Subject: quiet oil-free compressor for indoor work

We supply joiners, fitters and decorators in Japan. They work in occupied houses, and our present oiled machine is too loud there and spits oil into paint. Please design a quiet, oil-free air compressor with its own tank, for nailing, blowing, spraying and tyres. We expect to sell 20,000 a year.

A full tank should give at least 60 litres of free air before the pump restarts, with a steady 5 bar at the hose throughout. The pump should deliver at least 70 L/min at 6 bar on 50 Hz. At 1 m it should stay below 65 dB(A). Nobody should need to open the pump in its first 300 running hours.

It runs from earthed 100 V, 15 A sockets (JIS C 8303), at 50 or 60 Hz, and may draw 900 W at most. Hoses have the usual 1/4 inch plug.

As shipped it must fit within 700 x 320 x 600 mm (length, width, height) and weigh no more than 25 kg. The buyer then fits our existing kit: two wheels on M10 bolts, two rubber feet on M8 bolts, and an intake filter with a G1/4 male thread. The handle must bear the whole weight. Water must drain with the machine standing level, from a cock that can be reached from the side. A 12 mm test finger must not touch moving parts or hot parts of the pump.

The works cost should stay under 16,000 yen. Our works is a general metal and plastics manufacturer. Its largest press is 160 tonnes, and it cannot hot-form plastic sheet.

# The design

**How much tank, at what pressure**

A steady 5 bar at the hose needs a restart pressure above that, so I take 5.8 bar. With cut-out at 8.6 bar, 60 L of free air needs 60 / 2.8 = 21.4 L of tank. A gentler cut-out of 7.5 bar would need 35 L. At this tank's diameter that adds about 240 mm of length and breaks the 700 mm limit.

The tank is one horizontal cylinder, 240 mm across. Stood upright, its 621 mm would exceed the height limit before any pump is added. Two slim tanks would need four ends and twice the girth welds, which the cost aim rules out. Between the ends the shell holds 20.0 L, and each domed end 2.43 L, so 24.9 L in all.

The safety valve opens at 9.5 bar, which is the load case for the tank. In the 2.5 mm steel shell the hoop stress is 0.95 x 118.75 / 2.5 = 45 MPa.

**Moving enough air slowly**

Noise points to a four-pole motor at about 1,400 rpm on 50 Hz. A two-pole motor would halve the pump's displacement, but would double the rubbing speed of the dry seals at the same stroke, from 0.75 to 1.5 m/s.

Two cylinders of 65 mm bore and 16 mm stroke sweep 2 x 53.1 cm3 x 1,400 = 149 L/min. With 5.6 cm3 of dead space in each and an expansion exponent of 1.3, re-expansion leaves about 95 L/min at 6 bar. I allow 15% for leakage and heating, which gives about 80.

**A piston without oil**

A guided piston needs a wrist pin with a greased bearing just under the hot crown. I make rod and piston one aluminium casting instead, and let the piston rock. One cylinder with a 32 mm stroke would do the same work, but on this 70.8 mm rod it would tilt 13 degrees. With 16 mm it tilts 6.5.

The seal is a filled PTFE cup. Its 0.8 mm lip is 66 mm across when free, so it presses on the bore and follows wear. As the works cannot hot-form it, it is turned from billet. It runs in a hard-anodised aluminium sleeve.

At cut-out a piston carries 0.86 x 3,318 mm2 = 2,850 N. The rod's shank has 125 mm2, so 23 MPa. The worst place in the rod is estimated at 75 MPa, still to be tested.

**One shaft, two overhung cranks**

The motor sits between the cylinders, so no belt or coupling is needed. A sintered flywheel on each end of the C45 shaft carries an offset boss with a sealed 35 x 55 x 10 bearing. A 30 mm bearing bore would leave no wall between the boss and the 14 mm shaft at an 8 mm throw; 35 mm leaves 2.5 mm.

The piston acts outside the main bearing, which therefore takes 2,850 x 128 / 108 = 3,380 N. Bending there is 2,850 x 20 = 57 N m, or 118 MPa in the 17 mm shaft. The bearings are 6203. One is located, and the other slides on a wave washer.

**One casting for both ends**

Handed crankcases and heads would need two more casting dies. The cost aim decides against that. A single crankcase casting is machined in two ways, and the two heads are identical.

The six head screws repeat after half a turn. Turned round, the same head puts its outer port on the delivery side at the front and on the intake side at the rear. That rear port is G1/4, for the filter. A dowel lets each valve plate on one way only.

The crankcases are die-cast A380, with draft and with stock on the seats. The bearing's hub hangs on five spokes, three of them under it, where the piston pushes. The spokes have 3 mm root radii.

**Valves and joints**

Each plate has a 0.25 mm spring-steel reed below for intake and another above for delivery, the latter under a stop. Two pipes of 7 mm bore join the heads. A fluororubber seal runs round and between the chambers of each head, squeezed 20%.

**Heat, noise and fingers**

A moulded fan on each shaft end blows air through the crankcase and over the windings. Polypropylene grilles cover the fans, and glass-filled nylon guards snap over the heads. Four rubber mounts keep the pump's shaking from the tank.

**Tank ends, legs and ports**

The ends are deep-drawn from 2.5 mm steel. The drawing force is at most about pi x 235 x 2.5 x 510 = 940 kN, or 96 tonnes, which leaves the 160-tonne press room for the blank holder. Their straight skirts fit 10 mm into the shell, so that water runs off them to the drain. Skirts outside the shell would hold a little behind its edge, where it can rust the tank. A 1 mm chamfer on the rim leads each end in, and a stop in the welding jig sets the lap, so the shell needs no joggling.

Legs and pump brackets are 3 mm strip from bending dies. The front leg has 9 mm holes for the feet, the rear leg 10.5 mm holes for the wheel bolts. The drain boss is on the tank's lowest line and does not stand proud inside. A short pipe brings its cock 66 mm out toward one side.

The handle is 25 x 2.5 mm tube. It is welded to a 100 x 60 mm doubler, cut from the shell's 2.5 mm sheet, which spreads its pull over the shell. However the machine hangs from the grip, the 245 N of the 25 kg allowed act at most 370 mm from where the tube leaves the doubler. That is 91 N m, or 100 MPa. A jerk can double that to 200 MPa, still below the 235 MPa yield; with a 1.5 mm wall it would reach 295.

**What we buy**

Wound stator, rotor core, bearings, pressure switch with unloader, check valve, safety valve, regulator, gauges, coupler, hose, capacitor, breaker and fasteners are bought. The unloader vents heads and hose at cut-out, so the motor restarts without load.

**Order of assembly**

1. Weld and coat the tank.
2. Lower each piston, in its sleeve, into its crankcase.
3. Bolt both crankcases round stator and rotor.
4. Slide the flywheels along the shaft, their bearings entering the rods' open eyes. Tighten the screws through holes in the crankcase.
5. Fit fans, grilles, valve plates, joined heads and guards.
6. Stand the pump on the tank, then add controls, air lines and wiring.

**Check against the brief**

- Free air from a full tank: met at the switch's nominal settings, 24.9 L x 2.8 bar, about 70 L. A cut-out below 8.2 bar would miss it, so the switches' spread is to be tested.
- Steady 5 bar: restart is at 5.8 bar. The regulator's droop is to be tested.
- 70 L/min at 6 bar: about 80 expected, to be tested.
- 65 dB(A): to be tested.
- 300 hours: to be tested. The cup's lip takes some set when first squeezed into the bore.
- 900 W: not shown by the motor's 750 W rating, which isn't its input. The draw at 50 and 60 Hz is to be tested.
- Socket and hose plug: met, with an earthed 15 A plug to JIS C 8303 and a 1/4 inch coupler.
- Size: met, 621 x 273 x 542 mm without the cord.
- Mass: met as drawn, about 23.3 kg when the pieces are summed. The covers over the hot parts come on top, so the pieces are to be summed again with them.
- Wheels, feet and filter: met, M10, M8 and G1/4.
- Handle: met for the tube, at 100 MPa at most at rest and 200 MPa in a jerk. The weld area is to be tested.
- Draining: met. The cock can be reached from the side, and water runs off the ends' skirts onto the shell and to the drain. Only a film can stay in the laps.
- Test finger: met for moving parts, with 6 mm gaps in the grilles and 8 mm key holes. Missed for heat: the delivery pipe between the heads, the elbow, the hose and the check valve are bare, and the guards' notches leave the edges of the heads within reach. All these can burn a hand and must be covered before release. Still to be worked out is how the covers close the notches round the pipes, yet let the guards snap on and the cooling air out; cooling is then to be tested.
- Cost: not costed. Parts and labour are still to be summed against the 16,000 yen. The shared castings, the lapped tank seams and the one-piece rod serve it.

The model still lacks two changes needed before release: the covers over the hot parts, and stronger gussets on the tie bolts' lugs.

Other points, of which the first three stay open:

- The crankcase spokes have a thin fatigue margin, an estimated 44 MPa of alternating stress against 53 allowed. A fatigue test must confirm it before release, or the spokes must be thickened.
- The tie bolts must be kept to 2.5 N m, because the tips of their lugs' gussets yield a little. The casting must be thickened there and its stress worked out again.
- The intake reeds have no stop. How far they bend, and how long they last, are to be tested.
- A market that asks for EN 286-1 would need joggled tank seams.

design.py (build123d, millimetres) builds the pieces and their assembly, and ends with product, the parts list, where each made piece names the folder of its shop programs. Part 1 of 2:

FILE: design.py
"""Oil-free twin-cylinder air compressor on a 24 L tank, as it is shipped: on its bare legs, without the wheels, feet and intake filter that the buyer fits."""
from math import atan2, cos, degrees, hypot, radians, sin, sqrt, tan

from build123d import *


# Pipe threads (ISO 228), made up with anaerobic sealant: major diameter, pitch
G18, G14, G38, G12 = (9.73, 0.907), (13.16, 1.337), (16.66, 1.337), (20.96, 1.814)

# Tank: x runs from the front seam, heights from the tank's axis
TANK_R, TANK_T, SEAMS, LAP, TANK_Z = 120, 2.5, 462, 10, 158
SKIRT, KNUCKLE_R, CROWN_R, RIM_CHAMFER = 22, 36, 200, 1  # an end's skirt fits into the shell by LAP, so that its water runs to the drain; the chamfer leads it in
KNUCKLE_AT = TANK_R - TANK_T - KNUCKLE_R
STRAP_T, STRAP_R = 3, 4
LEG_Y, LEG_KNEE, LEG_LEAN = 100, 44, 27
FOOT_Y, FOOT_HOLE, AXLE_Z, AXLE_HOLE = 75, 9, 27, 10.5  # for the M8 bolts of the rubber feet and the M10 axle bolts of the wheels
FRONT_LEG_X, FRONT_LEG_W, REAR_LEG_X, REAR_LEG_W = 41, 40, 429, 56
BRACKET_Y, BRACKET_Z, BRACKET_W, TOE_Z, TOE_LEAN = 68, 145, 25, 110, 20
PLATE_L, PLATE_H, PLATE_T, PLATE_R, PLATE_NOTCH, LEAD_HOLE = 240, 76, 2, 3, 16, (-76, 30, 12)
EARTH_AT, CLINCH_HOLE = (-80, 62), 5.4  # for self-clinching nuts M4
PLATE_Z = sqrt(TANK_R**2 - BRACKET_Y**2)
TUBE_D, TUBE_T, HANDLE_R, HANDLE_Y, HANDLE_TOP = 25, 2.5, 66, 124, 369
HANDLE_X, HANDLE_FOOT, HANDLE_LEAN, HANDLE_END = -30, 110, 1.5, -55
HANDLE_Z = sqrt((TANK_R + TANK_T + TUBE_D / 2) ** 2 - HANDLE_Y**2)  # the tube lies on a doubler as thick as the shell
DOUBLER, DOUBLER_X = (100, 60, 10), 70  # length, width, corner radius
GRIP_D, GRIP_BORE, GRIP_L, GRIP_RINGS = 29.5, TUBE_D - 1.2, 112, (28, 100)
LOOP_D, LOOP_R, LOOP_Y, LOOP_SEAT, LOOP_FOOT, LOOP_POST = 7, 10.5, 52, 45, (14, 6), (9, 0, 30)
STANDPIPE_X, STANDPIPE_H, INLET_X, INLET_TILT, INLET_H = 81, 38.5, 90, -40, 16
DRAIN_X, DRAIN_H, SPIGOT_L = 240, 9, 2  # the drain's boss is on the tank's lowest line and ends under the wall's inner face
COCK_AT = (0, 66, 9)  # from that boss a pipe brings the cock out to the side, where it lies level
SPIGOTS = {"standpipe": 14, "inlet": 25, "drain": 18}

# Pump: x runs outward from the middle of the motor, heights from the shaft
PUMP_X, PUMP_Z, CYL_X = 310, TANK_Z + 231, 74
BORE, THROW, TOP_GAP, DECK = 65, 8, 1.2, 82
CASE_R, CASE_IN, CASE_OUT, CASE_BORE, STATOR_R, STACK = 61, 28, 120, 57.5, 58, 33
MAIN, MAIN_FIT, MAIN_SEAT, MAIN_X, WEB_X, HUB_X = (17, 40, 12), 17.005, 40.01, 48, 58.5, 64.5  # bearing 6203 and its seats, k5 and H6
SPOKE_ANGLES, SPOKE_W, SPOKE_L, SPOKE_FILLET, GUSSET_R = (54, 126, 234, 270, 306), 5, 10, 3, 36  # three spokes stand under the bearing, where the piston pushes it
WAVE_GAP = 1.5  # the rear bearing slides on a wave spring, which holds the front one against the floor of its seat
BIG_END, CRANK_D, EYE_T = (35, 55, 10), 35.008, 4  # bearing 6907 on a k5 seat
SLIT, PINCH_Z, PINCH_Y, PINCH_W = 1.5, -32.5, -13.5, 8  # an M4 screw draws the rod's eye shut
TIE_R, TIE_ANGLE, LUG_X, LUG_T = 70, 38, 37, 6
MOUNT_X, MOUNT_Y, MOUNT_D, MOUNT_H, FOOT_T = 100, 48, 28, 25, 10.5
FOOT_Z = TANK_Z + BRACKET_Z + MOUNT_H - PUMP_Z
GRILLE_SCREW_X, SET_X, KEY_HOLE = 112.5, 86.5, 8
LEAD_X, LEAD_ANGLES = 50, (180, 160)  # the leads leave straight from the winding, on the motor's side of the spokes
GLAND, LEAD_D = (12, 1.5), 6.5  # cable gland M12 x 1.5 for a lead of three cores 1 mm2
TOP_L, TOP_W, TOP_R, TOWER_W = 89, 97, 6, 84
SCREW_EDGE, CORNER_Y, SIDE_X, BOSS_R = 7.5, 35, 13, 4.5  # head screws M5, 1.5 d in from the edge: one at each corner and one beside each peg
CORNERS, CORNER_X, SIDE_Y = [(x, y) for x in (-1, 1) for y in (-1, 1)], TOP_L / 2 - SCREW_EDGE, TOP_W / 2 - SCREW_EDGE
SIDE_SCREWS = [(SIDE_X, -SIDE_Y), (-SIDE_X, SIDE_Y)]
HEAD_SCREWS = [*((x * CORNER_X, y * CORNER_Y) for x, y in CORNERS), *SIDE_SCREWS]
DOWEL_D, DOWEL_AT = 3, (10, 45)  # lets a valve plate on one way only
SLEEVE_D, SLEEVE_Z, NIP = 72, 58, 0.05  # the sleeve stands NIP above the crankcase, so that the head screws clamp it
CUP_D, CUP_H, CUP_T, CUP_HOLE, CUP_HEEL, CUP_FLARE = BORE + 1, 5.5, 0.8, 50, 1.2, 10  # the lip as it springs out when free
PISTON_H, CONTACT = 6, 4  # the retainer's top, and the line on which the cup rocks, above the rod's disc
PISTON_Z = DECK - TOP_GAP - THROW - PISTON_H
ROD_L = PISTON_Z + CONTACT
SHAFT_D, ROTOR_SEAT, FLAT, SHOULDER_X, SHAFT_END, CLIP_D = 14, 22, 6, 68.5, 111, 10
SHOULDER_R = {MAIN_X: 0.6, SHOULDER_X: 0.8}  # fillets at the shaft's shoulders
FLYWHEEL_X, FLYWHEEL_T, FLYWHEEL_R, BALANCE = 81.5, 10, 37, 7
SET_ANGLES, SET_L = (180, 270), 8  # two set screws, each on a flat
FAN_X, FAN_L, FAN_R, FAN_HUB, BLADES, BLADE_PITCH = FLYWHEEL_X + FLYWHEEL_T, 15, 53, 19, 9, 24
VALVE_T, RECESS, REED_T, REED_W, REED_X, REED_L, PORT_D = 5.7, 1.5, 0.25, 14, -13, 24, 10
RING_GROOVE = (68.6, 2, 1.1)  # an O-ring 66 x 1.5 clings to its inner wall: mean diameter, width, depth
STOP_T, STOP_ANGLE, REED_ROOT, REED_HEEL, HEEL_R = 1.5, 7, 7, 4.5, 3
REED_HOLE, REED_SCREWS = 3.2, (-3.2, 3.2)  # two screws side by side keep a reed and its stop over the port
HEAD_Z, FLANGE_T, PORT_Y, PORT_Z = DECK + VALVE_T, 5, 19.5, 12
SEAL_L, SEAL_W, SEAL_R, SEAL_GROOVE = 68, 69, 9, (3, 1.6)
GROOVE_DRAFT = 3  # the seal's groove is cast, and its floor skimmed in one set-up with the joint face
PEG_D, PEG_SHOULDER, PEG_Y, PEG_RAMP = 12.5, 52.2, 53, 20  # the shoulders spread a guard's skirts by 0.2 each
LINK_D, LINK_BORE, LINK_END, LINK_SEAT = 13, 7, 8, 12
LINK_GROOVE = (9.6, 2)  # for an O-ring 9.5 x 1.5: root, width
LINK_L = 2 * CYL_X - TOP_L - 0.6
GUARD_L, GUARD_W, GUARD_TOP, GUARD_LOW, GUARD_Y, GUARD_T = 94, 83, 130, 53.5, 54, 2
GRILLE_R, GRILLE_H = 62, 9
INSERT_D, INSERT_R = 4, 57.3  # heat-set insert M3 x 4
COVER_L, COVER_W, COVER_T, COVER_EARS, COVER_AT = 155, 52, 2, [(-84, 14), (84, -14)], (25, 45)
COVER_D, COVER_GLAND, CAPACITOR, CAPACITOR_X = 51, (-29, 11), (45, 80), -9
BREAKER_L, TAB_L, BREAKER_TAB, CAPACITOR_TAB = 26, 10, 6, 11  # 6.3 mm tabs, whose push-on sleeves pass each other

# Controls
MANIFOLD_Z, REGULATOR_Y = TANK_Z + 183, -73
LEVER_X, LEVER_Z, POPPET_LIFT = -6, 22, 4
PLUG_H, BLADE_Z, EARTH_PIN = 22, 5.5, 11.9  # the earth pin's distance from the line of the blades

ALONG_X, ALONG_Y = Plane.YZ, Plane((0, 0, 0), (1, 0, 0), (0, 1, 0))
CUT = Mode.SUBTRACT


def lathe(outline, plane=Plane.XY, mode=Mode.ADD):
    """Revolves an outline of (radius, height) about the plane's normal."""
    with BuildSketch(Plane(plane.origin, plane.x_dir, -plane.y_dir)) as section:
        Polygon(*outline, align=None)
    return revolve(section.sketch, Axis(plane.origin, plane.z_dir), mode=mode)


def post(d, start, end, plane=Plane.XY, at=(0, 0), mode=Mode.ADD, sides=0, taper=0):
    """A round post on the plane's normal; with sides, a polygon d across its flats. at: one place, or a list of them."""
    with BuildSketch(plane.offset(start)) as section, Locations(at):
        RegularPolygon(d / 2, sides, major_radius=False) if sides else Circle(d / 2)
    return extrude(section.sketch, end - start, taper=taper, mode=mode)


def pad(length, width, r, start, end, plane=Plane.XY, at=(0, 0), mode=Mode.ADD, taper=0):
    """A block with rounded corners; a positive taper narrows it from start to end."""
    with BuildSketch(plane.offset(start)) as section, Locations(at):
        RectangleRounded(length, width, r)
    return extrude(section.sketch, end - start, taper=taper, mode=mode)


def polar(r, angle):
    return r * cos(radians(angle)), r * sin(radians(angle))


def radial(x, angle):
    """A plane on the x axis whose normal is turned by angle from +y toward +z."""
    return Plane((x, 0, 0), (1, 0, 0), (0, *polar(1, angle)))


# ---------------------------------------------------------------- tank

PORTS = {"standpipe": radial(STANDPIPE_X, 90), "inlet": radial(INLET_X, 90 + INLET_TILT), "drain": radial(DRAIN_X, 270)}


def make_shell():  # its long seam is dressed flush where the ends lap it
    with BuildPart() as shell:
        post(2 * TANK_R, -LAP, SEAMS + LAP, ALONG_X)
        post(2 * (TANK_R - TANK_T), -LAP, SEAMS + LAP, ALONG_X, mode=CUT)
        for name, plane in PORTS.items():
            post(SPIGOTS[name], TANK_R - 10, TANK_R + 1, plane, mode=CUT)
    return shell.part


def dome(inset=0):
    """The solid of a torispherical end, from its rim at z = 0."""
    knuckle, crown = KNUCKLE_R - inset, CROWN_R - inset
    drop = sqrt((crown - knuckle) ** 2 - KNUCKLE_AT**2)
    sweep_angle = degrees(atan2(drop, KNUCKLE_AT))
    with BuildPart() as solid:
        with BuildSketch(Plane.XZ):
            with BuildLine():
                bend = CenterArc((KNUCKLE_AT, SKIRT), knuckle, 0, sweep_angle)
                top = CenterArc((0, SKIRT - drop), crown, sweep_angle, 90 - sweep_angle)
                Polyline(top @ 1, (0, 0), (KNUCKLE_AT + knuckle, 0), bend @ 0)
            make_face()
        revolve(axis=Axis.Z)
    return solid.part


def make_tank_end():
    with BuildPart() as end:
        add(dome())
        add(dome(TANK_T), mode=CUT)
        chamfer(end.edges().group_by(Axis.Z)[0].sort_by(SortBy.RADIUS)[-1], RIM_CHAMFER)
    return end.part


def onto_tank(knee, lean):
    """The end of a strap that leaves its knee (y, z) at lean degrees to the upright and stops on the shell."""
    way = Vector(*polar(1, 90 + lean)) * (1 if knee[1] < 0 else -1)
    lengths = []
    for side in (-1, 1):
        corner = Vector(knee) + Vector(way.Y, -way.X) * side * STRAP_T / 2
        ahead = -corner.dot(way)
        lengths.append(ahead - sqrt(ahead**2 - corner.length**2 + TANK_R**2))
    end = Vector(knee) + way * min(lengths)
    return end.X, end.Y


def mirrored(half):
    return [(-y, z) for y, z in reversed(half)] + half


LEG_KNEE_AT, TOE_AT = (LEG_Y - STRAP_T / 2, LEG_KNEE - TANK_Z), (BRACKET_Y - STRAP_T / 2, TOE_Z)
LEG_LINE = mirrored([(LEG_KNEE_AT[0], STRAP_T / 2 - TANK_Z), LEG_KNEE_AT, onto_tank(LEG_KNEE_AT, LEG_LEAN)])
BRACKET_LINE = mirrored([(TOE_AT[0], BRACKET_Z - STRAP_T / 2), TOE_AT, onto_tank(TOE_AT, TOE_LEAN)])


def straight_at(line, y, z):
    """Which straight of a line a point lies on."""
    return min(range(len(line) - 1), key=lambda i: Edge.make_line(line[i], line[i + 1]).distance_to((y, z)))


def strap(line, width, holes, d, thickness=STRAP_T):
    """Bent strip along a middle line of (y, z), with holes at points (x, y, z) of its straights."""
    with BuildPart() as part:
        with BuildSketch(ALONG_X):
            with BuildLine():
                FilletPolyline(*line, radius=STRAP_R + thickness / 2)
            trace(line_width=thickness)
        extrude(amount=width / 2, both=True)
        for hole in holes:
            i = straight_at(line, *hole[1:])
            way = Vector(line[i + 1]) - Vector(line[i])
            post(d, -thickness, thickness, Plane(hole, z_dir=(0, -way.Y, way.X)), mode=CUT)
    return part.part


FRONT_LEG = (LEG_LINE, FRONT_LEG_W, [(0, y, STRAP_T / 2 - TANK_Z) for y in (-FOOT_Y, FOOT_Y)], FOOT_HOLE)
REAR_LEG = (LEG_LINE, REAR_LEG_W, [(0, way * LEG_KNEE_AT[0], AXLE_Z - TANK_Z) for way in (-1, 1)], AXLE_HOLE)
PUMP_BRACKET = (BRACKET_LINE, BRACKET_W, [(0, y, BRACKET_Z - STRAP_T / 2) for y in (-MOUNT_Y, MOUNT_Y)], 7)


def make_front_leg():
    return strap(*FRONT_LEG)


def make_rear_leg():
    return strap(*REAR_LEG)


def make_pump_bracket():
    return strap(*PUMP_BRACKET)


NOTCH_X = MOUNT_X - BRACKET_W / 2 - 3
PLATE_OUTLINE = mirrored([(NOTCH_X, 0), (NOTCH_X, PLATE_NOTCH), (PLATE_L / 2, PLATE_NOTCH), (PLATE_L / 2, PLATE_H)])
CLINCHES = [*((COVER_AT[0] + x, COVER_AT[1] - y) for x, y in COVER_EARS), EARTH_AT]
PLATE_HOLES = [LEAD_HOLE, *((x, y, CLINCH_HOLE) for x, y in CLINCHES)]


def make_side_plate():
    with BuildPart() as plate:
        with BuildSketch() as blank:
            Polygon(*PLATE_OUTLINE, align=None)
            fillet(blank.vertices(), PLATE_R)
            for x, y, d in PLATE_HOLES:
                with Locations((x, y)):
                    Circle(d / 2, mode=CUT)
        extrude(amount=PLATE_T)
    return plate.part


def bent(corners, radius, d, wall=0):
    """Rod or tube along straights with bends of one radius."""
    with BuildPart() as part:
        with BuildLine() as path:
            add(bend_edges(corners, radius))
        with BuildSketch(Plane(corners[0], z_dir=Vector(corners[1]) - Vector(corners[0]))):
            Circle(d / 2)
            if wall:
                Circle(d / 2 - wall, mode=CUT)
        sweep(path=path.wire())
    return part.part


def bend_edges(corners, radius):
    points, edges = [Vector(p) for p in corners], []
    here = points[0]
    for before, corner, after in zip(points, points[1:], points[2:]):
        way_in, way_out = (corner - before).normalized(), (after - corner).normalized()
        setback = radius * tan(radians(way_in.get_angle(way_out)) / 2)
        edges.append(Edge.make_line(here, corner - way_in * setback))
        here = corner + way_out * setback
        edges.append(Edge.make_tangent_arc(corner - way_in * setback, way_in, here))
    return edges + [Edge.make_line(here, points[-1])]


GRIP_X = HANDLE_X - (HANDLE_TOP - HANDLE_Z) * tan(radians(HANDLE_LEAN))
HANDLE_LINE = [(HANDLE_FOOT, HANDLE_Y, HANDLE_Z), (HANDLE_X, HANDLE_Y, HANDLE_Z), (GRIP_X, HANDLE_Y, HANDLE_TOP), (GRIP_X, HANDLE_END, HANDLE_TOP)]


def make_handle():
    return bent(HANDLE_LINE, HANDLE_R, TUBE_D, TUBE_T)


def make_doubler():  # a curved patch of the shell's sheet, which spreads the handle's pull
    with BuildPart() as doubler:
        pad(*DOUBLER, TANK_R - 20, TANK_R + 20, radial(DOUBLER_X, degrees(atan2(HANDLE_Z, HANDLE_Y))))
        post(2 * (TANK_R + TANK_T), 0, SEAMS, ALONG_X, mode=Mode.INTERSECT)
        post(2 * TANK_R, 0, SEAMS, ALONG_X, mode=CUT)
    return doubler.part


def make_grip():
    with BuildPart() as grip:
        post(GRIP_D, -3, GRIP_L - 3)
        fillet(grip.edges().filter_by(GeomType.CIRCLE), 1)
        post(GRIP_BORE, 0, GRIP_L, mode=CUT)
        with Locations(*((0, 0, z - 3) for z in GRIP_RINGS)):
            Torus(GRIP_D / 2 + 0.3, 0.8, mode=CUT)
    return grip.part


def loop_line():
    """The lifting loop: a bar, two posts, and two feet that lie on the knuckle of the rear end."""
    out, up = polar(KNUCKLE_R + LOOP_D / 2, LOOP_SEAT)
    touch = Vector(SKIRT + out, LOOP_Y, sqrt((KNUCKLE_AT + up) ** 2 - LOOP_Y**2))
    way = Vector(up * touch.Z / (KNUCKLE_AT + up), 0, -out).normalized()
    knee = touch - way * LOOP_FOOT[0]
    half = [knee + Vector(*LOOP_POST), knee, touch + way * LOOP_FOOT[1]]
    return [Vector(p.X, -p.Y, p.Z) for p in reversed(half)] + half


def make_lifting_loop():
    return bent(loop_line(), LOOP_R, LOOP_D)


def boss_outline(name, d, height):
    """Outside of a port's boss from the shell's skin at z = 0: spigot, shoulder, chamfered top."""
    spigot = SPIGOTS[name] / 2 - 0.1
    return [(spigot, -SPIGOT_L), (spigot, 0), (d / 2, 0), (d / 2, height - 0.5), (d / 2 - 0.5, height)]


INLET_BOSS, DRAIN_BOSS = boss_outline("inlet", 32, INLET_H), boss_outline("drain", 22, DRAIN_H)
STANDPIPE_BORE, RELIEF = 8, (14.4, 3.15)
STANDPIPE = [*boss_outline("standpipe", 20, STANDPIPE_H), *((r, STANDPIPE_H + z) for r, z in (
    (RELIEF[0] / 2, 0), (RELIEF[0] / 2, RELIEF[1]), (G38[0] / 2, RELIEF[1]), (G38[0] / 2, 12), (G38[0] / 2 - 1, 13)))]


def turned(outline, bore=0):
    with BuildPart() as part:
        lathe([(bore / 2, outline[0][1]), *outline, (bore / 2, outline[-1][1])])
    return part.part


def make_inlet_boss():
    return turned(INLET_BOSS, G12[0])  # G1/2 inside


def make_drain_boss():
    return turned(DRAIN_BOSS, G14[0])  # G1/4 inside


def make_standpipe():
    return turned(STANDPIPE, STANDPIPE_BORE)  # G3/8 outside


# ---------------------------------------------------------------- pump

TIES = [(y * polar(TIE_R, TIE_ANGLE)[0], z * polar(TIE_R, TIE_ANGLE)[1]) for y in (-1, 1) for z in (-1, 1)]
DECK_HOLES = [(CYL_X + x, y) for x, y in HEAD_SCREWS]
SEAT_X, CASE_TOP = MAIN_X + MAIN[2], DECK - NIP
SIDE_HOLES = [(x, angle, d) for x, d in ((GRILLE_SCREW_X, 3.4), (SET_X, KEY_HOLE)) for angle in (0, 180)]  # grille screws, and the set screws' key
EARTH_HOLE = (MOUNT_X, 195, 4)
# One casting, machined in two ways: floor of the bearing's seat, dowel, radial holes
FRONT_CASE = (SEAT_X, (-DOWEL_AT[0], -DOWEL_AT[1]), [*SIDE_HOLES, *((LEAD_X, angle, GLAND[0]) for angle in LEAD_ANGLES), EARTH_HOLE])
REAR_CASE = (SEAT_X + WAVE_GAP, DOWEL_AT, SIDE_HOLES)


def case_rooms(stock):
    """The drafted rooms in a crankcase, on the motor's side of its spokes and on the fan's."""
    with BuildPart() as motor_side:
        lathe([(0, CASE_IN - stock), (STATOR_R - stock, CASE_IN - stock), (STATOR_R - 1.2 * stock, STACK - stock), (56.5, STACK - stock), (56, WEB_X), (0, WEB_X)], ALONG_X)
    with BuildPart() as fan_side:
        lathe([(0, WEB_X), (CASE_BORE - 1.1, WEB_X), (CASE_BORE, CASE_OUT), (0, CASE_OUT)], ALONG_X)
    return motor_side.part, fan_side.part


def tower_room(stock):  # it leaves a cored boss for each head screw
    with BuildPart() as room:
        with BuildSketch(Plane((CYL_X, 0, DECK + stock))) as plan:
            Rectangle(82, 77)
            with Locations([(x * (CORNER_X + BOSS_R), y * (CORNER_Y + BOSS_R)) for x, y in CORNERS]):
                Rectangle(4 * BOSS_R, 4 * BOSS_R, mode=CUT)
            fillet(plan.vertices(), 3)
            with Locations(SIDE_SCREWS):
                Circle(BOSS_R, mode=CUT)
        extrude(amount=40 - DECK - stock, taper=1.5)
        post(3.7, DECK + stock, DECK - 9.5, at=DECK_HOLES, taper=3)
    return room.part


def tie_lugs():
    with BuildPart() as lugs:
        with BuildSketch(ALONG_X.offset(LUG_X - 2)):
            with Locations(TIES[-1]):
                Circle(7)
            Polygon((53, 27), (61.1, 39.4), (55.4, 50.1), (32, 51), align=None)
        extrude(amount=LUG_T + 4)
        pad(LUG_T + 0.6, 140, 1, 32, 64, ALONG_Y, (LUG_X + LUG_T / 2 + 0.7, 0), Mode.INTERSECT, 1.2)
        with BuildSketch(Plane.XY.offset(32.5)):  # gusset
            Polygon((LUG_X + 3, 47), (LUG_X + 22, 47), (LUG_X + LUG_T, 56), (LUG_X + 3, 56), align=None)
        extrude(amount=3)
        mirror(about=Plane.XY)
        mirror(about=Plane.XZ)
    return lugs.part


def foot_pockets():
    with BuildPart() as pockets:
        pad(22, 27, 10, FOOT_Z, FOOT_Z + 6.5, at=(MOUNT_X, MOUNT_Y - 2.5), taper=3)
        post(11, FOOT_Z, FOOT_Z + 7, at=(MOUNT_X, MOUNT_Y), mode=CUT, taper=-3)
        post(4.7, FOOT_Z, FOOT_Z + 8.5, at=(MOUNT_X, MOUNT_Y), taper=3)
        mirror(about=Plane.XZ)
    return pockets.part

def feet():
    with BuildPart() as both:
        with BuildSketch(Plane.XY.offset(FOOT_Z)), Locations((MOUNT_X, MOUNT_Y)):
            Circle(MOUNT_D / 2)
            Polygon((-15, -20), (15, -20), (MOUNT_D / 2, 0), (-MOUNT_D / 2, 0), align=None)
        extrude(amount=FOOT_T + 1)
        split(bisect_by=Plane(Pos(0, MOUNT_Y, FOOT_Z + FOOT_T) * Rot(-2.5, 0, 0)), keep=Keep.BOTTOM)
        with BuildSketch(Plane.XY.offset(FOOT_Z + FOOT_T - 2)), Locations((MOUNT_X, MOUNT_Y)):  # raised pad round the stud
            Circle(9)
            Polygon((-9.6, -18), (9.6, -18), (9, 0), (-9, 0), align=None)
        extrude(amount=5)
        split(bisect_by=Plane(Pos(0, MOUNT_Y, FOOT_Z + FOOT_T + 1.5) * Rot(-2.5, 0, 0)), keep=Keep.BOTTOM)
        mirror(about=Plane.XZ)
    return both.part

def spokes():  # each is rounded into the hub, and has a gusset that reaches over the main bearing
    half, toe = SPOKE_L / 2, MAIN_X - 0.5
    with BuildPart() as star:
        with BuildSketch(ALONG_X.offset(WEB_X)) as section:
            Circle(24.4)
            for angle in SPOKE_ANGLES:
                Rectangle(58, SPOKE_W, rotation=angle, align=(Align.MIN, Align.CENTER))
            fillet(section.vertices().filter_by(lambda v: hypot(v.X, v.Y) < 25), SPOKE_FILLET)
        extrude(section.sketch, half, taper=3)
        extrude(section.sketch, toe - WEB_X, taper=3)
        lathe([(23, toe), (GUSSET_R, WEB_X - half), (CASE_R, WEB_X - half), (CASE_R, HUB_X), (23, HUB_X)], ALONG_X, Mode.INTERSECT)
    return star.part


def crankcase_casting(stock=0.5):
    top, face = DECK + stock, CASE_IN - stock
    with BuildPart() as case:
        with BuildSketch(Plane.XY.offset(40)), Locations((CYL_X, 0)):  # cylinder tower
            Polygon((-TOP_L / 2, 0), (-43, -TOWER_W / 2), (43, -TOWER_W / 2), (TOP_L / 2, 0), (43, TOWER_W / 2), (-43, TOWER_W / 2), align=None)
        extrude(amount=top - 40)
        for way in (-1, 1):  # deck flange and screw pads
            pad(86, 6 + stock, 0.5, way * TOWER_W / 2, way * TOP_W / 2, Plane.XZ, (CYL_X, top - 3 - stock / 2), taper=2)
            pad(10, 14, 2, way * TOWER_W / 2, way * TOP_W / 2, Plane.XZ, (CYL_X + way * SIDE_X, DECK - 8), taper=2)
        add(tower_room(stock), mode=CUT)
        pad(3, 20, 1, top, 45, at=[(CYL_X + 24 * x, 31 * y) for x, y in CORNERS], taper=-1)  # ribs that centre the sleeve
        lathe([(0, face), (62.5, face), (62.5, STACK), (CASE_R, STACK + 0.5), (CASE_R, MOUNT_X - 9.5), (63, MOUNT_X - 9), (63, MOUNT_X + 9), (CASE_R, MOUNT_X + 9.5),
               (CASE_R, 116), (GRILLE_R, 116.5), (GRILLE_R, CASE_OUT), (0, CASE_OUT)], ALONG_X)
        post(SLEEVE_D - 1, top, SLEEVE_Z + stock, at=(CYL_X, 0), mode=CUT, taper=1)
        post(BORE + 1.5, SLEEVE_Z + stock, 44, at=(CYL_X, 0), mode=CUT, taper=1)
        add([tie_lugs(), feet()])
        post(10.5, LUG_X + LUG_T, LUG_X + LUG_T + 2, ALONG_X, TIES, CUT, taper=-3)  # seats for the bolts
        add([*case_rooms(stock), foot_pockets()], mode=CUT)
        add(spokes())
        lathe([(17.5, SEAT_X - stock), (19.6, SEAT_X - stock), (19.8, MAIN_X - 1), (24, MAIN_X - 1), (24.5, WEB_X), (24.3, HUB_X), (17.7, HUB_X)], ALONG_X)
        for way in (-1, 1):  # vents
            pad(4, 20, 1.9, way * 42, way * 63, Plane.XZ, [(38, 17), (38, -17)], CUT, -1)
            pad(4, 25, 1.9, way * 42, way * 63, Plane.XZ, (68, 23), CUT, -1)
            pad(6, 11, 2, way * 35, way * 43, Plane.XZ, [(CYL_X + 11.5 * (k - 1.5), 60.5) for k in range(4)], CUT, -1.5)
            pad(6, 13, 2, way * 43, way * 33, Plane.XZ, [(CYL_X + x, 59.5) for x in (-CORNER_X, CORNER_X)], CUT, 2)  # blind, to core out the corner bosses behind the guard's skirt
            post(KEY_HOLE - 1, way * 42, way * 63, Plane.XZ, (CYL_X, THROW + PINCH_Z), CUT, taper=-1.5)  # for the pinch screw's key, with the piston up
    return case.part


def crankcase(seat_x, dowel, holes):
    with BuildPart() as case:
        add(crankcase_casting())
        post(130, CASE_IN - 1, CASE_IN, ALONG_X, mode=CUT)
        post(2 * STATOR_R, CASE_IN, STACK, ALONG_X, mode=CUT)
        post(MAIN_SEAT, MAIN_X - 2, seat_x, ALONG_X, mode=CUT)
        pad(120, 120, 1, CASE_TOP, DECK + 1, at=(CYL_X, 0), mode=CUT)
        post(SLEEVE_D, SLEEVE_Z, DECK, at=(CYL_X, 0), mode=CUT)
        post(5, DECK - 9.5, DECK, at=DECK_HOLES, mode=CUT)
        post(4.2, DECK - 12, DECK, at=DECK_HOLES, mode=CUT)
        post(DOWEL_D - 0.02, DECK - 7, DECK, at=(CYL_X + dowel[0], dowel[1]), mode=CUT)
        post(5.5, LUG_X - 1, LUG_X + LUG_T, ALONG_X, TIES, CUT)
        post(6, FOOT_Z, FOOT_Z + FOOT_T + 2, at=[(MOUNT_X, -MOUNT_Y), (MOUNT_X, MOUNT_Y)], mode=CUT)
        add([post(d, 54, 64, radial(x, angle), mode=Mode.PRIVATE) for x, angle, d in holes], mode=CUT)
    return case.part


def make_front_crankcase():
    return crankcase(*FRONT_CASE)


def make_rear_crankcase():
    return crankcase(*REAR_CASE)


FLAT_X, RUN_OUT, CLIP_X, CLIP_W = FLYWHEEL_X + 1, (SET_X - 3, 6), FAN_X + FAN_L + 0.3, 1.25


def shaft_outline(stock=0):
    """Half the shaft from its middle, as (radius, x); stock is left on the seats for grinding."""
    seat, main, end = ROTOR_SEAT / 2 + 0.02 + stock, MAIN_FIT / 2 + stock, SHAFT_D / 2 - 0.01 + stock
    return [(seat, 0), (seat, MAIN_X - 0.3), (seat - 0.3, MAIN_X), (main, MAIN_X), (main, SHOULDER_X - 0.5), (main - 0.2, SHOULDER_X),
            (end, SHOULDER_X), (end, SHAFT_END - 0.7), (end - 0.7, SHAFT_END)]


def make_shaft():
    with BuildPart() as shaft:
        lathe([(0, 0), *shaft_outline(), (0, SHAFT_END)], ALONG_X)
        for x, r in SHOULDER_R.items():
            fillet(shaft.edges().filter_by(GeomType.CIRCLE).filter_by_position(Axis.X, x - 0.1, x + 0.1).sort_by(SortBy.RADIUS)[0], r)
        lathe([(CLIP_D / 2, CLIP_X), (SHAFT_D, CLIP_X), (SHAFT_D, CLIP_X + CLIP_W), (CLIP_D / 2, CLIP_X + CLIP_W)], ALONG_X, CUT)
        with Locations((FLAT_X, -FLAT, 0)):
            Box(40, 5, 20, align=(Align.MIN, Align.MAX, Align.CENTER), mode=CUT)
        pad(60, 2 * RUN_OUT[1] + 0.1, RUN_OUT[1], -8, 8, Plane.XZ, (RUN_OUT[0] - RUN_OUT[1] + 30, -FLAT - RUN_OUT[1] - 0.05), CUT)  # second flat, with the cutter's run-out
        add(shaft.part.rotate(Axis.Y, 180))
    return shaft.part


COLLAR_D, COLLAR_X, BORE_MOUTH = BIG_END[0] + 5, CYL_X + BIG_END[2] / 2, SHAFT_D + 1.7


def crank_boss(stock=0):
    """The bearing's seat, with its lead-in."""
    r = CRANK_D / 2
    with BuildPart() as boss:
        lathe([(0, SHOULDER_X), (r - 0.4, SHOULDER_X), (r, SHOULDER_X + 0.5), *([(r + stock, SHOULDER_X + 0.5)] if stock else []), (r + stock, COLLAR_X), (0, COLLAR_X)],
              ALONG_X.shift_origin((0, 0, THROW)))
    return boss.part


def make_flywheel():  # it stands against the shaft's shoulder
    with BuildPart() as wheel:
        post(2 * FLYWHEEL_R, FLYWHEEL_X, FAN_X, ALONG_X, (0, -BALANCE))
        post(COLLAR_D, COLLAR_X, FLYWHEEL_X, ALONG_X, (0, THROW))
        add(crank_boss())
        post(SHAFT_D, SHOULDER_X, FAN_X, ALONG_X, mode=CUT)
        post(BORE_MOUTH, SHOULDER_X, SHOULDER_X + 1, ALONG_X, mode=CUT, taper=45)
        for angle in SET_ANGLES:
            post(6, 0, FLYWHEEL_R, radial(SET_X, angle), mode=CUT)
            post(7, FLAT + SET_L + 5, FLYWHEEL_R + BALANCE, radial(SET_X, angle), mode=CUT)
    return wheel.part


PINCH_END, PINCH_FACE = 11, PINCH_Z + 3.9


def rod_casting(stock=0.5):
    half, r = BIG_END[2] / 2, BIG_END[1] / 2
    with BuildPart() as rod:
        with BuildSketch(Plane.XY.offset(r - 3)) as shank:  # a web and a rib
            Polygon((0, 0), (half - 0.5, 0), (half - 0.5, 2), (2.4, 2.2), (2, 12), (0, 12.1), align=None)
            mirror(about=Plane.XZ)
            mirror(about=Plane.YZ)
            fillet(shank.vertices().filter_by(lambda v: hypot(v.X, v.Y) < 4), 1.2)
        extrude(amount=PISTON_Z - r)
        lathe([(0, -half), (r + EYE_T - 0.2, -half), (r + EYE_T, 0), (r + EYE_T - 0.2, half), (0, half)], ALONG_X)
        for way in (-1, 1):  # lug for the pinch screw
            pad(PINCH_END - PINCH_Y + stock, 14, 0.8, 0, way * PINCH_W / 2, ALONG_X, ((PINCH_END + PINCH_Y - stock) / 2, PINCH_Z + 3), taper=1.5)
        lathe([(0, -half), (r - stock + 0.2, -half), (r - stock - 0.1, 0), (r - stock + 0.2, half), (0, half)], ALONG_X, CUT)
        lathe([(0, PISTON_Z - 19), (4, PISTON_Z - 18), (6, PISTON_Z - 15), (6, PISTON_Z - 9), (8, PISTON_Z - 7), (17, PISTON_Z - 4.2), (31.4, PISTON_Z - 2.5), (31.6, PISTON_Z), (0, PISTON_Z)])
        post(4.6, PISTON_Z, PISTON_Z - 14, mode=CUT, taper=1.5)
    return rod.part


def make_rod():
    with BuildPart() as rod:
        add(rod_casting())
        post(BIG_END[1], -BIG_END[2], BIG_END[2], ALONG_X, mode=CUT)
        post(6, PISTON_Z - 12, PISTON_Z, mode=CUT)
        post(5, PISTON_Z - 15, PISTON_Z, mode=CUT)
        pad(2 * PINCH_W, 2, 0.1, PINCH_FACE, PINCH_FACE - 10, at=(0, PINCH_Y - 1), mode=CUT)  # seat of the screw's head
        post(4.5, PINCH_Y, 0, ALONG_Y, (0, -PINCH_Z), CUT)
        post(4, 0, PINCH_END, ALONG_Y, (0, -PINCH_Z), CUT)
        pad(2 * PINCH_W, SLIT, 0.1, 0, PINCH_Z - 10, mode=CUT)
    return rod.part


def lip_r(z):
    """The outside of the cup's free lip."""
    return CUP_D / 2 - (CUP_H - z) * tan(radians(CUP_FLARE))


CUP_OUTSIDE = [(lip_r(CUP_H), CUP_H), (lip_r(CUP_HEEL), CUP_HEEL), (lip_r(CUP_HEEL) - CUP_HEEL / 2, 0)]
CUP_INSIDE = [(lip_r(CUP_H) - CUP_T, CUP_H), (lip_r(CUP_HEEL) - CUP_T, CUP_HEEL), (lip_r(CUP_HEEL) - CUP_T - 0.4, CUP_T), (CUP_HOLE / 2, CUP_T), (CUP_HOLE / 2, 0)]


def make_cup():  # a thin flared lip that springs against the bore, and that the air spreads as it wears; turned instead of hot-formed
    with BuildPart() as cup:
        lathe([*CUP_OUTSIDE, *reversed(CUP_INSIDE)])
    return cup.part


RETAINER_Z, RETAINER_R = CUP_T + 0.05, BORE / 2 - CUP_T - 0.3
RETAINER_RIM = RETAINER_Z + 1


def make_retainer():  # its spigot seats on the rod, its bead bites 0.15 into the cup's flange, and its rim backs the lip
    r = RETAINER_R
    bead = [(27, RETAINER_Z), (27.3, CUP_T - 0.15), (28.1, CUP_T - 0.15), (28.4, RETAINER_Z)]
    with BuildPart() as disc:
        lathe([(3.3, 0), (CUP_HOLE / 2 - 0.25, 0), (CUP_HOLE / 2 - 0.15, RETAINER_Z), *bead, (r - 0.6, RETAINER_Z), (r, RETAINER_RIM), (r, RETAINER_RIM + 1.5),
               (r - 0.2, PISTON_H), (6.72, PISTON_H), (3.3, PISTON_H - 3.42)])
    return disc.part


SLEEVE_L = DECK - SLEEVE_Z


def make_sleeve():
    inner, outer = BORE / 2, SLEEVE_D / 2 - 0.05
    with BuildPart() as sleeve:
        lathe([(inner + 0.6, 0), (outer - 0.4, 0), (outer, 0.4), (outer, SLEEVE_L), (inner, SLEEVE_L), (inner, 1.2)])
    return sleeve.part


def reed_outline(play=0):
    """A round tip over the port, and a square heel behind the screws."""
    r = REED_W / 2 + play
    with BuildSketch() as outline:
        Polygon((-REED_HEEL - play, -r), (REED_L, -r), (REED_L, r), (-REED_HEEL - play, r), align=None)
        fillet(outline.vertices().group_by(Axis.X)[0], HEEL_R + play)
        with Locations((REED_L, 0)):
            Circle(r)
    return outline.sketch


def make_valve_plate():
    mean, width, depth = RING_GROOVE
    with BuildPart() as plate:
        pad(TOP_L, TOP_W, TOP_R, 0, VALVE_T)
        lathe([((mean - width) / 2, 0), ((mean + width) / 2, 0), ((mean + width) / 2, depth), ((mean - width) / 2, depth)], mode=CUT)
        extrude(Pos(REED_X, -PORT_Y) * reed_outline(0.5), RECESS, mode=CUT)
        for y in (-PORT_Y, PORT_Y):
            post(PORT_D, 0, VALVE_T, at=(REED_X + REED_L, y), mode=CUT)
            post(3, 0, VALVE_T, at=[(REED_X, y + side) for side in REED_SCREWS], mode=CUT)
        post(5.5, 0, VALVE_T, at=HEAD_SCREWS, mode=CUT)
        post(DOWEL_D + 0.6, 0, VALVE_T, at=DOWEL_AT, mode=CUT)
    return plate.part


def make_reed():
    with BuildPart() as reed:
        extrude(reed_outline(), REED_T)
        post(REED_HOLE, 0, REED_T, at=[(0, y) for y in REED_SCREWS], mode=CUT)
    return reed.part


STOP_LINE = [(-REED_HEEL, STOP_T / 2), (REED_ROOT, STOP_T / 2), (REED_ROOT + polar(REED_L, STOP_ANGLE)[0], STOP_T / 2 + polar(REED_L, STOP_ANGLE)[1])]
REED_STOP = (STOP_LINE, REED_W, [(x, 0, STOP_T / 2) for x in REED_SCREWS], REED_HOLE, STOP_T)


def make_reed_stop():
    return strap(*REED_STOP)


def seal_band(width):
    """The band that runs round and between the two chambers of a head."""
    with BuildSketch() as band:
        RectangleRounded(SEAL_L + width, SEAL_W + width, SEAL_R + width / 2)
        RectangleRounded(SEAL_L - width, SEAL_W - width, SEAL_R - width / 2, mode=CUT)
        Rectangle(SEAL_L, width)
    return band.sketch


def seal_groove(stock, skim):
    """The seal's groove in a head, whose walls open toward the joint face; skim is left on its floor."""
    width, depth = SEAL_GROOVE
    floor = depth - skim
    mouth, root = (width + 2 * (depth - z) * tan(radians(GROOVE_DRAFT)) for z in (-stock, floor))
    with BuildPart() as groove:
        pad(SEAL_L + mouth, SEAL_W + mouth, SEAL_R + mouth / 2, -stock, floor, taper=GROOVE_DRAFT)
        pad(SEAL_L - root, SEAL_W - root, SEAL_R - root / 2, floor, -stock, mode=CUT, taper=GROOVE_DRAFT)
        pad(SEAL_L, mouth, 0.5, -stock, floor, taper=GROOVE_DRAFT)
    return groove.part


def make_head_seal():
    with BuildPart() as seal:
        extrude(seal_band(1.8), 2)
        nibs = [(x * SEAL_L / 4, y * SEAL_W / 2) for x in (-1, 1) for y in (-1, 0, 1)] + [(x * SEAL_L / 2, y * SEAL_W / 4) for x in (-1, 1) for y in (-1, 1)]
        post(SEAL_GROOVE[0] + 0.4, 0.6, 1.4, at=nibs)  # they hold it in its groove while the head is lowered
    return seal.part


HEAD_PORTS = [(1, -PORT_Y), (1, PORT_Y), (-1, PORT_Y)]  # two link pipes, and the outlet or intake


def head_chambers(stock):  # intake and delivery
    with BuildPart() as chambers:
        pad(62, 28.5, 6, -stock, 19.5, at=[(0, -17.25), (0, 17.25)], taper=2)
        fillet(chambers.edges().group_by(Axis.Z)[-1], 1.5)
    return chambers.part


def head_casting(stock=0.5, skim=0):
    with BuildPart() as head:
        pad(TOP_L, TOP_W, TOP_R, -stock, FLANGE_T, taper=1.5)
        pad(68, 70, 7.5, FLANGE_T, 22.5, taper=1.5)
        pad(60, 3, 1.2, 22.5, 36, at=[(0, 9 * (k - 3.5)) for k in range(8)], taper=2)  # fins
        fillet([edge for wire in head.faces().filter_by(Plane.XY).sort_by(Axis.Z)[2].inner_wires() for edge in wire.edges()], 0.8)
        bosses = [(Plane((0, y, PORT_Z), (0, end, 0), (end, 0, 0)), 19, TOP_L / 2 - 0.3) for end, y in HEAD_PORTS]
        bosses += [(Plane((0, 0, PORT_Z), (-side, 0, 0), (0, side, 0)), 14, TOP_W / 2 - 0.3) for side in (-1, 1)]
        for plane, d, reach in bosses:
            with BuildSketch(plane.offset(30)):
                Circle(d / 2)
                Polygon((-d / 2 - 0.3, -8), (d / 2 + 0.3, -8), (d / 2, 0), (-d / 2, 0), align=None)
            extrude(amount=reach - 30)
        for plane, d, reach in bosses[3:]:  # pegs for the guard, with shoulders that keep it centred
            lathe([(0, reach), (d / 2 - 0.1, reach), (d / 2 - 0.15, PEG_SHOULDER), (PEG_D / 2, PEG_SHOULDER), (PEG_D / 2 - 0.02, PEG_Y - 0.15), (PEG_D / 2 - 0.3, PEG_Y), (0, PEG_Y)], plane)
            post(8, PEG_Y, 36, plane, mode=CUT, taper=2)
            post(20, 0, 4, Plane(plane.location * Pos(0, 3, PEG_Y) * Rot(-PEG_RAMP, 0, 0)), mode=CUT)  # a ramp that the guard's slots ride over
        add([head_chambers(stock), seal_groove(stock, skim)], mode=CUT)
        for plane, d, reach in bosses[:3]:
            post(11.2, reach, 29, plane, mode=CUT, taper=1.5)
    return head.part


def make_head():
    with BuildPart() as head:
        add(head_casting())
        pad(120, 120, 1, -1, 0, mode=CUT)
        post(5.5, 0, FLANGE_T, at=HEAD_SCREWS, mode=CUT)
        for end, y in HEAD_PORTS:  # reamed for a link pipe, or tapped G1/4
            post(LINK_SEAT if end > 0 else G14[0], end * 29, end * TOP_L / 2, ALONG_X, (y, PORT_Z), CUT)
        post(LINK_SEAT + 0.8, TOP_L / 2 - 0.3, TOP_L / 2 - 1, ALONG_X, [(-PORT_Y, PORT_Z), (PORT_Y, PORT_Z)], CUT, taper=45)  # lead-in for the O-rings
    return head.part


def make_link_pipe():
    r, root, half = LINK_SEAT / 2 - 0.05, LINK_GROOVE[0] / 2, LINK_L / 2
    near, far = (half + (LINK_END + way * LINK_GROOVE[1]) / 2 for way in (-1, 1))
    with BuildPart() as pipe:
        lathe([(LINK_BORE / 2, 0), (LINK_D / 2, 0), (LINK_D / 2, half), (r, half), (r, near), (root, near), (root, far), (r, far), (r, half + LINK_END - 0.5),
               (r - 0.5, half + LINK_END), (LINK_BORE / 2, half + LINK_END)], ALONG_X)
        mirror(about=Plane.YZ)
    return pipe.part


def guard_body(inset=0):
    """The guard's outside, or with an inset the room in it: a hood, and a stepped skirt on each side."""
    grown = 2 * (GUARD_TOP - GUARD_LOW) * tan(radians(1)) - 2 * inset
    with BuildPart() as skirt:
        with BuildSketch(Plane.XZ):
            Polygon(*mirrored([(60, GUARD_LOW), (60, 96.5 - inset), (31.2 - inset, 96.5 - inset), (31 - inset, 105.5 - inset)]), align=None)
            with Locations((0, HEAD_Z + PORT_Z)):
                Circle(13 - inset)
        extrude(amount=60, both=True)
        pad(GUARD_L + grown, 2 * GUARD_Y + 1.6 - 2 * inset, 3 - inset, GUARD_LOW, GUARD_TOP, mode=Mode.INTERSECT, taper=1)
    with BuildPart() as body:
        pad(GUARD_L + grown, GUARD_W + grown, 3 - inset + 0.9, GUARD_LOW, GUARD_TOP - inset, taper=1)
        fillet(body.edges().group_by(Axis.Z)[-1], 2.3 - inset)
        add(skirt.part)
    return body.part


def guard_vents():
    """The slots and the peg's hole in the side of the guard that faces +y."""
    slots = [(x, z, 18) for x in (-32, 32) for z in (67, 75.7, 84.4)] + [(0, z, 36) for z in (75.7, 84.4)] + [(x, z, 17) for x in (-18, 18) for z in (114.5, 123)]
    with BuildPart() as vents:
        with BuildSketch(Plane.XZ):
            for x, z, length in slots:
                with Locations((x, z)):
                    SlotOverall(length, 4.8)
            with Locations((-20.5, 107), (20.5, 107)):
                Rectangle(12, 3)
            with Locations((0, HEAD_Z + PORT_Z)):
                Circle(PEG_D / 2 + 0.15)
        extrude(amount=-60)
    return vents.part


def guard_notches():
    with BuildPart() as notches:
        with BuildSketch(ALONG_X):
            with Locations((-PORT_Y, 80), (PORT_Y, 80)):
                arches = Trapezoid(17.6, 60, 89.2)
            fillet(arches.vertices().group_by(Axis.Y)[-1], 7.8)
            Polygon(*mirrored([(42, GUARD_LOW), (41, 71)]), align=None)
        extrude(amount=60, both=True)
        for way in (-1, 1):  # wider at the ports, for the hexagon of the intake filter
            with BuildSketch(ALONG_X), Locations((-way * PORT_Y, 80.5)):
                arch = Trapezoid(23, 61, 89.2)
                fillet(arch.vertices().group_by(Axis.Y)[-1], 10.2)
            extrude(amount=way * 60)
        with BuildSketch(Plane.XZ):
            Polygon(*mirrored([(21, GUARD_LOW), (20, 68)]), align=None)
        extrude(amount=60, both=True)
    return notches.part

def guard_room():
    with BuildPart() as room:
        add(guard_body(GUARD_T))
        rests = [(x, y) for x in (-37, 37) for y in (-44.5, 44.5)]  # they stand on the head's flange and keep the guard from rocking
        pad(1.4, 5, 0.6, HEAD_Z + FLANGE_T, 95, at=rests, mode=CUT, taper=-3)
    return room.part


def make_guard():
    with BuildPart() as guard:
        add(guard_body())
        add([guard_room(), guard_notches(), guard_vents(), guard_vents().mirror(Plane.XZ)], mode=CUT)
        with BuildSketch(Plane.XY.offset(GUARD_TOP)), GridLocations(21, 8.5, 4, 9):
            SlotOverall(17, 4.8)
        extrude(amount=-GUARD_T, mode=CUT)
    return guard.part

def make_grille():
    rim, spigot = GRILLE_R, CASE_BORE - 0.45
    with BuildPart() as grille:
        lathe([(53, GRILLE_H), (rim - 0.3, GRILLE_H), (rim, 0), (rim - 2, 0), (rim - 2.2, GRILLE_H - 2.5), (spigot + 0.2, GRILLE_H - 2.5), (spigot - 0.1, -4),
               (spigot - 1.9, -4), (spigot - 2.1, GRILLE_H - 2.5), (53, GRILLE_H - 2.5)])
        fillet(grille.edges().group_by(Axis.Z)[-1].sort_by(SortBy.RADIUS)[-1], 2.5)
        with BuildSketch(Plane.XY.offset(GRILLE_H)):
            for r in (46, 39, 32, 25):
                Circle(r + 1)
                Circle(r - 1, mode=CUT)
            Circle(18)
            with PolarLocations(35.5, 12):
                Rectangle(37, 2)
        extrude(amount=-2.5)
        for x in (-1, 1):  # lugs for the screws
            pad(4.4, 9, 1.5, GRILLE_H - 2.5, -12, at=(x * (spigot - 2.1), 0), taper=0.6)
        post(INSERT_D, -rim, rim, ALONG_X, (0, GRILLE_SCREW_X - CASE_OUT), CUT)
    return grille.part


def under_blade(hand, lift):
    """The drafted column in which a blade lies, up to lift above the blade's middle plane."""
    with BuildPart() as column:
        with BuildSketch() as plan:
            Polygon((FAN_HUB - 3, -4.5), (FAN_R, -14.5), (FAN_R, 14.5), (FAN_HUB - 3, 4.5), align=None)
            Circle(FAN_R, mode=Mode.INTERSECT)
            fillet(plan.vertices().filter_by(lambda v: v.X > FAN_HUB), 4)
        extrude(amount=FAN_L, taper=3)
        split(bisect_by=Plane(Pos(0, 0, FAN_L / 2) * Rot(hand * BLADE_PITCH, 0, 0)).offset(lift), keep=Keep.BOTTOM)
    return column.part


def fan(hand):  # pressed on the shaft and its flat
    sleeve, bore, grip = SHAFT_D / 2 + 2.5, SHAFT_D - 0.12, 5
    with BuildPart() as relief:  # under a blade the hub is drafted the other way
        add(under_blade(hand, -0.8))
        post(2 * FAN_HUB - 0.9, 0, FAN_L, mode=CUT, taper=-1)
    with BuildPart() as wheel:
        lathe([(0, 0), (FAN_HUB, 0), (FAN_HUB - 0.2, FAN_L - 2), (sleeve + 0.1, FAN_L - 2), (sleeve, FAN_L), (0, FAN_L)])
        with PolarLocations(0, BLADES):
            add(under_blade(hand, 0.8))
            add(relief.part, mode=CUT)
        lathe([(sleeve - 0.2, 0), (FAN_HUB - 2.2, 0), (FAN_HUB - 2.4, FAN_L - 4), (sleeve, FAN_L - 4)], mode=CUT)
        with BuildSketch(Plane.XY.offset(FAN_L - grip)) as seat:
            Circle(bore / 2)
            with Locations((0, 0.04 - FLAT)):
                Rectangle(SHAFT_D, 3, align=(Align.CENTER, Align.MAX), mode=CUT)
        extrude(seat.sketch, grip, mode=CUT)
        extrude(seat.sketch, grip - FAN_L, taper=-0.55, mode=CUT)
    return wheel.part


def make_front_fan():
    return fan(1)


def make_rear_fan():
    return fan(-1)


def cover_body(inset=0):
    r = COVER_W / 2 - inset
    with BuildPart() as body:
        with BuildSketch(ALONG_X):
            with BuildLine():
                arc = CenterArc((0, COVER_D - COVER_W / 2), r, 1, 178)
                Polyline(arc @ 1, (-r - 0.5, 0), (r + 0.5, 0), arc @ 0)
            make_face()
        extrude(amount=COVER_L / 2, both=True)
        pad(COVER_L - 2 * inset, 2 * COVER_W, 1, 0, COVER_D + 1, mode=Mode.INTERSECT, taper=1)
    return body.part


def cover_room():
    with BuildPart() as room:
        add(cover_body(COVER_T))
        pad(1.4, COVER_W, 0.5, COVER_D, COVER_D - 10, at=(CAPACITOR_X - 1.5, 0), mode=CUT, taper=1)  # a rib that stops the capacitor
    return room.part


def make_cover():
    with BuildPart() as cover:
        add(cover_body())
        pad(20, 12, 5.9, 0, 2.5, at=[(x * 0.94, y) for x, y in COVER_EARS])
        add(cover_room(), mode=CUT)
        post(4.8, 0, 2.5, at=COVER_EARS, mode=CUT)
        post(10.2, -COVER_L, -COVER_L / 2 + 4, ALONG_X, (0, COVER_D / 2), CUT)
        post(GLAND[0] + 0.2, 20, COVER_W, Plane.XZ, COVER_GLAND, CUT)
    return cover.part


# ---------------------------------------------------------------- bought parts

def ring(inner, outer, height):
    return turned([(outer / 2, 0), (outer / 2, height)], inner)


def screw(d, length, head, key, top):
    """A screw from its head's outline, with a socket of key across."""
    with BuildPart() as part:
        lathe([(0, -length), (d / 2 - 0.5, -length), (d / 2, 0.5 - length), *head, (0, top)])
        post(key, top, top - 0.55 * key, mode=CUT, sides=6)
    return part.part


def cap_screw(d, length):
    r = 0.75 * d + 0.5
    return screw(d, length, [(d / 2, 0), (r, 0), (r, 0.9 * d), (r - 0.4, d)], d - 1, d)


def bearing_ring(inner, outer, width, corner):
    with BuildPart() as part:
        add(ring(inner, outer, width))
        chamfer(part.edges().filter_by(GeomType.CIRCLE).group_by(SortBy.RADIUS)[0], corner)
    return part.part


def nut(d, across, height, collar):
    with BuildPart() as part:
        post(across, 0, height, sides=6)
        post(across - 0.6, height, collar)
        post(d, 0, collar, mode=CUT)
    return part.part


def race(d, width):
    """The track of a bearing's balls, which ties its two rings together."""
    return Pos(0, 0, width / 2) * Torus(d / 2, 2)


def make_clip():
    with BuildPart() as clip:
        post(20, 0, 1.2)
        post(CLIP_D, 0, 1.2, mode=CUT)
        pad(12, 8.5, 0.1, 0, 1.2, at=(6, 0), mode=CUT)
    return clip.part


def make_wave_washer():
    with BuildPart() as washer:
        with BuildSketch(Plane.XZ):
            with BuildLine():
                Spline(*((x, WAVE_GAP / 2 * (1 + cos(radians(20 * x)))) for x in range(-21, 22, 3)))
            trace(line_width=0.4)
        extrude(amount=21, both=True)
        post(39.5, -1, 3, mode=Mode.INTERSECT)
        post(33, -1, 3, mode=CUT)
    return washer.part


def make_stator():
    with BuildPart() as stator:
        post(2 * STATOR_R - 0.04, -STACK, STACK, ALONG_X)
        for angle in (-8, 22, 158, 188):  # cleat channels of the laminations
            pad(2 * STACK + 2, 14, 0.1, STATOR_R - 1.5, STATOR_R + 1, radial(0, angle), mode=CUT)
        post(63, -STACK, STACK, ALONG_X, mode=CUT)
        for way in (-1, 1):  # winding heads
            lathe([(r, way * x) for r, x in ((34, STACK), (50, STACK), (50, 47), (46, 51), (38, 51), (34, 47))], ALONG_X)
    return stator.part


def make_elbow():
    with BuildPart() as elbow:
        pad(17, 15, 1.5, -8, 8)
        post(G14[0], 8, 29, ALONG_X)
        post(G14[0], -19, -8)
        post(8.5, -5, 29, ALONG_X, mode=CUT)
        post(7.5, -19, 0, mode=CUT)
    return elbow.part


ON_TANK = Pos(0, 0, TANK_Z)
ELBOW_AT = Vector(PUMP_X - CYL_X - TOP_L / 2 - 19, PORT_Y, PUMP_Z + HEAD_Z + PORT_Z)
CHECK_PLANE = Plane(ON_TANK * PORTS["inlet"].offset(TANK_R + INLET_H).location)
CHECK_INLET, CHECK_VENT = CHECK_PLANE.from_local_coords((27, 0, 16)), CHECK_PLANE.from_local_coords((12, 0, 30))
UNLOADER = Vector(STANDPIPE_X + 16, -32, MANIFOLD_Z + 47)


HOSE_ENDS = [Plane(ELBOW_AT - (0, 0, 19), (1, 0, 0), (0, 0, -1)), Plane(CHECK_INLET, (0, 1, 0), (1, 0, 0))]


def make_hose_end():
    """A union nut with its crimped ferrule."""
    with BuildPart() as end:
        post(17, -8, 6, sides=6)
        lathe([(0, 6), (5, 6), (5, 10), (6.7, 10), (6.7, 13), (6.2, 14), (6.2, 24), (6.7, 25), (6.7, 28), (0, 28)])
        post(G14[0], -8, 0, mode=CUT)
        post(7, 0, 28, mode=CUT)
        post(11, 14, 28, mode=CUT)
    return end.part


def make_hose():
    top, bottom = (end.offset(14).origin for end in HOSE_ENDS)
    return bent([top, top - (0, 0, 60), (163, 24, TANK_Z + 180), (176, bottom.Y, bottom.Z), bottom], 35, 11, 2)


def make_unloader_tube():
    loop = [(124, -32, 230), (192, -60, 186), (190, -65, 135), (145, -50, 135), (148, -20, 182), (138, 40, 165)]
    return bent([UNLOADER, *((x, y, TANK_Z + z) for x, y, z in loop), CHECK_VENT + CHECK_PLANE.z_dir * 60, CHECK_VENT], 22, 6, 1)


def make_check_valve():
    body = ALONG_X.shift_origin((0, 0, 16))
    with BuildPart() as valve:
        post(G12[0], -12, 12)
        post(24, -14, 10, body)
        post(24, -22, -14, body, sides=6)
        post(16, 10, 18, body)
        post(G14[0], 18, 27, body)
        post(10, 21, 36, at=(12, 0), sides=6)
        post(10, -12, 16, mode=CUT)
        post(8, -4, 27, body, mode=CUT)
        post(15, -10, 7, body, mode=CUT)
        post(4.1, -16 - POPPET_LIFT, -10, body, mode=CUT)
        post(4, 16, 36, at=(12, 0), mode=CUT)
        post(6, 30, 36, at=(12, 0), mode=CUT)
    return valve.part
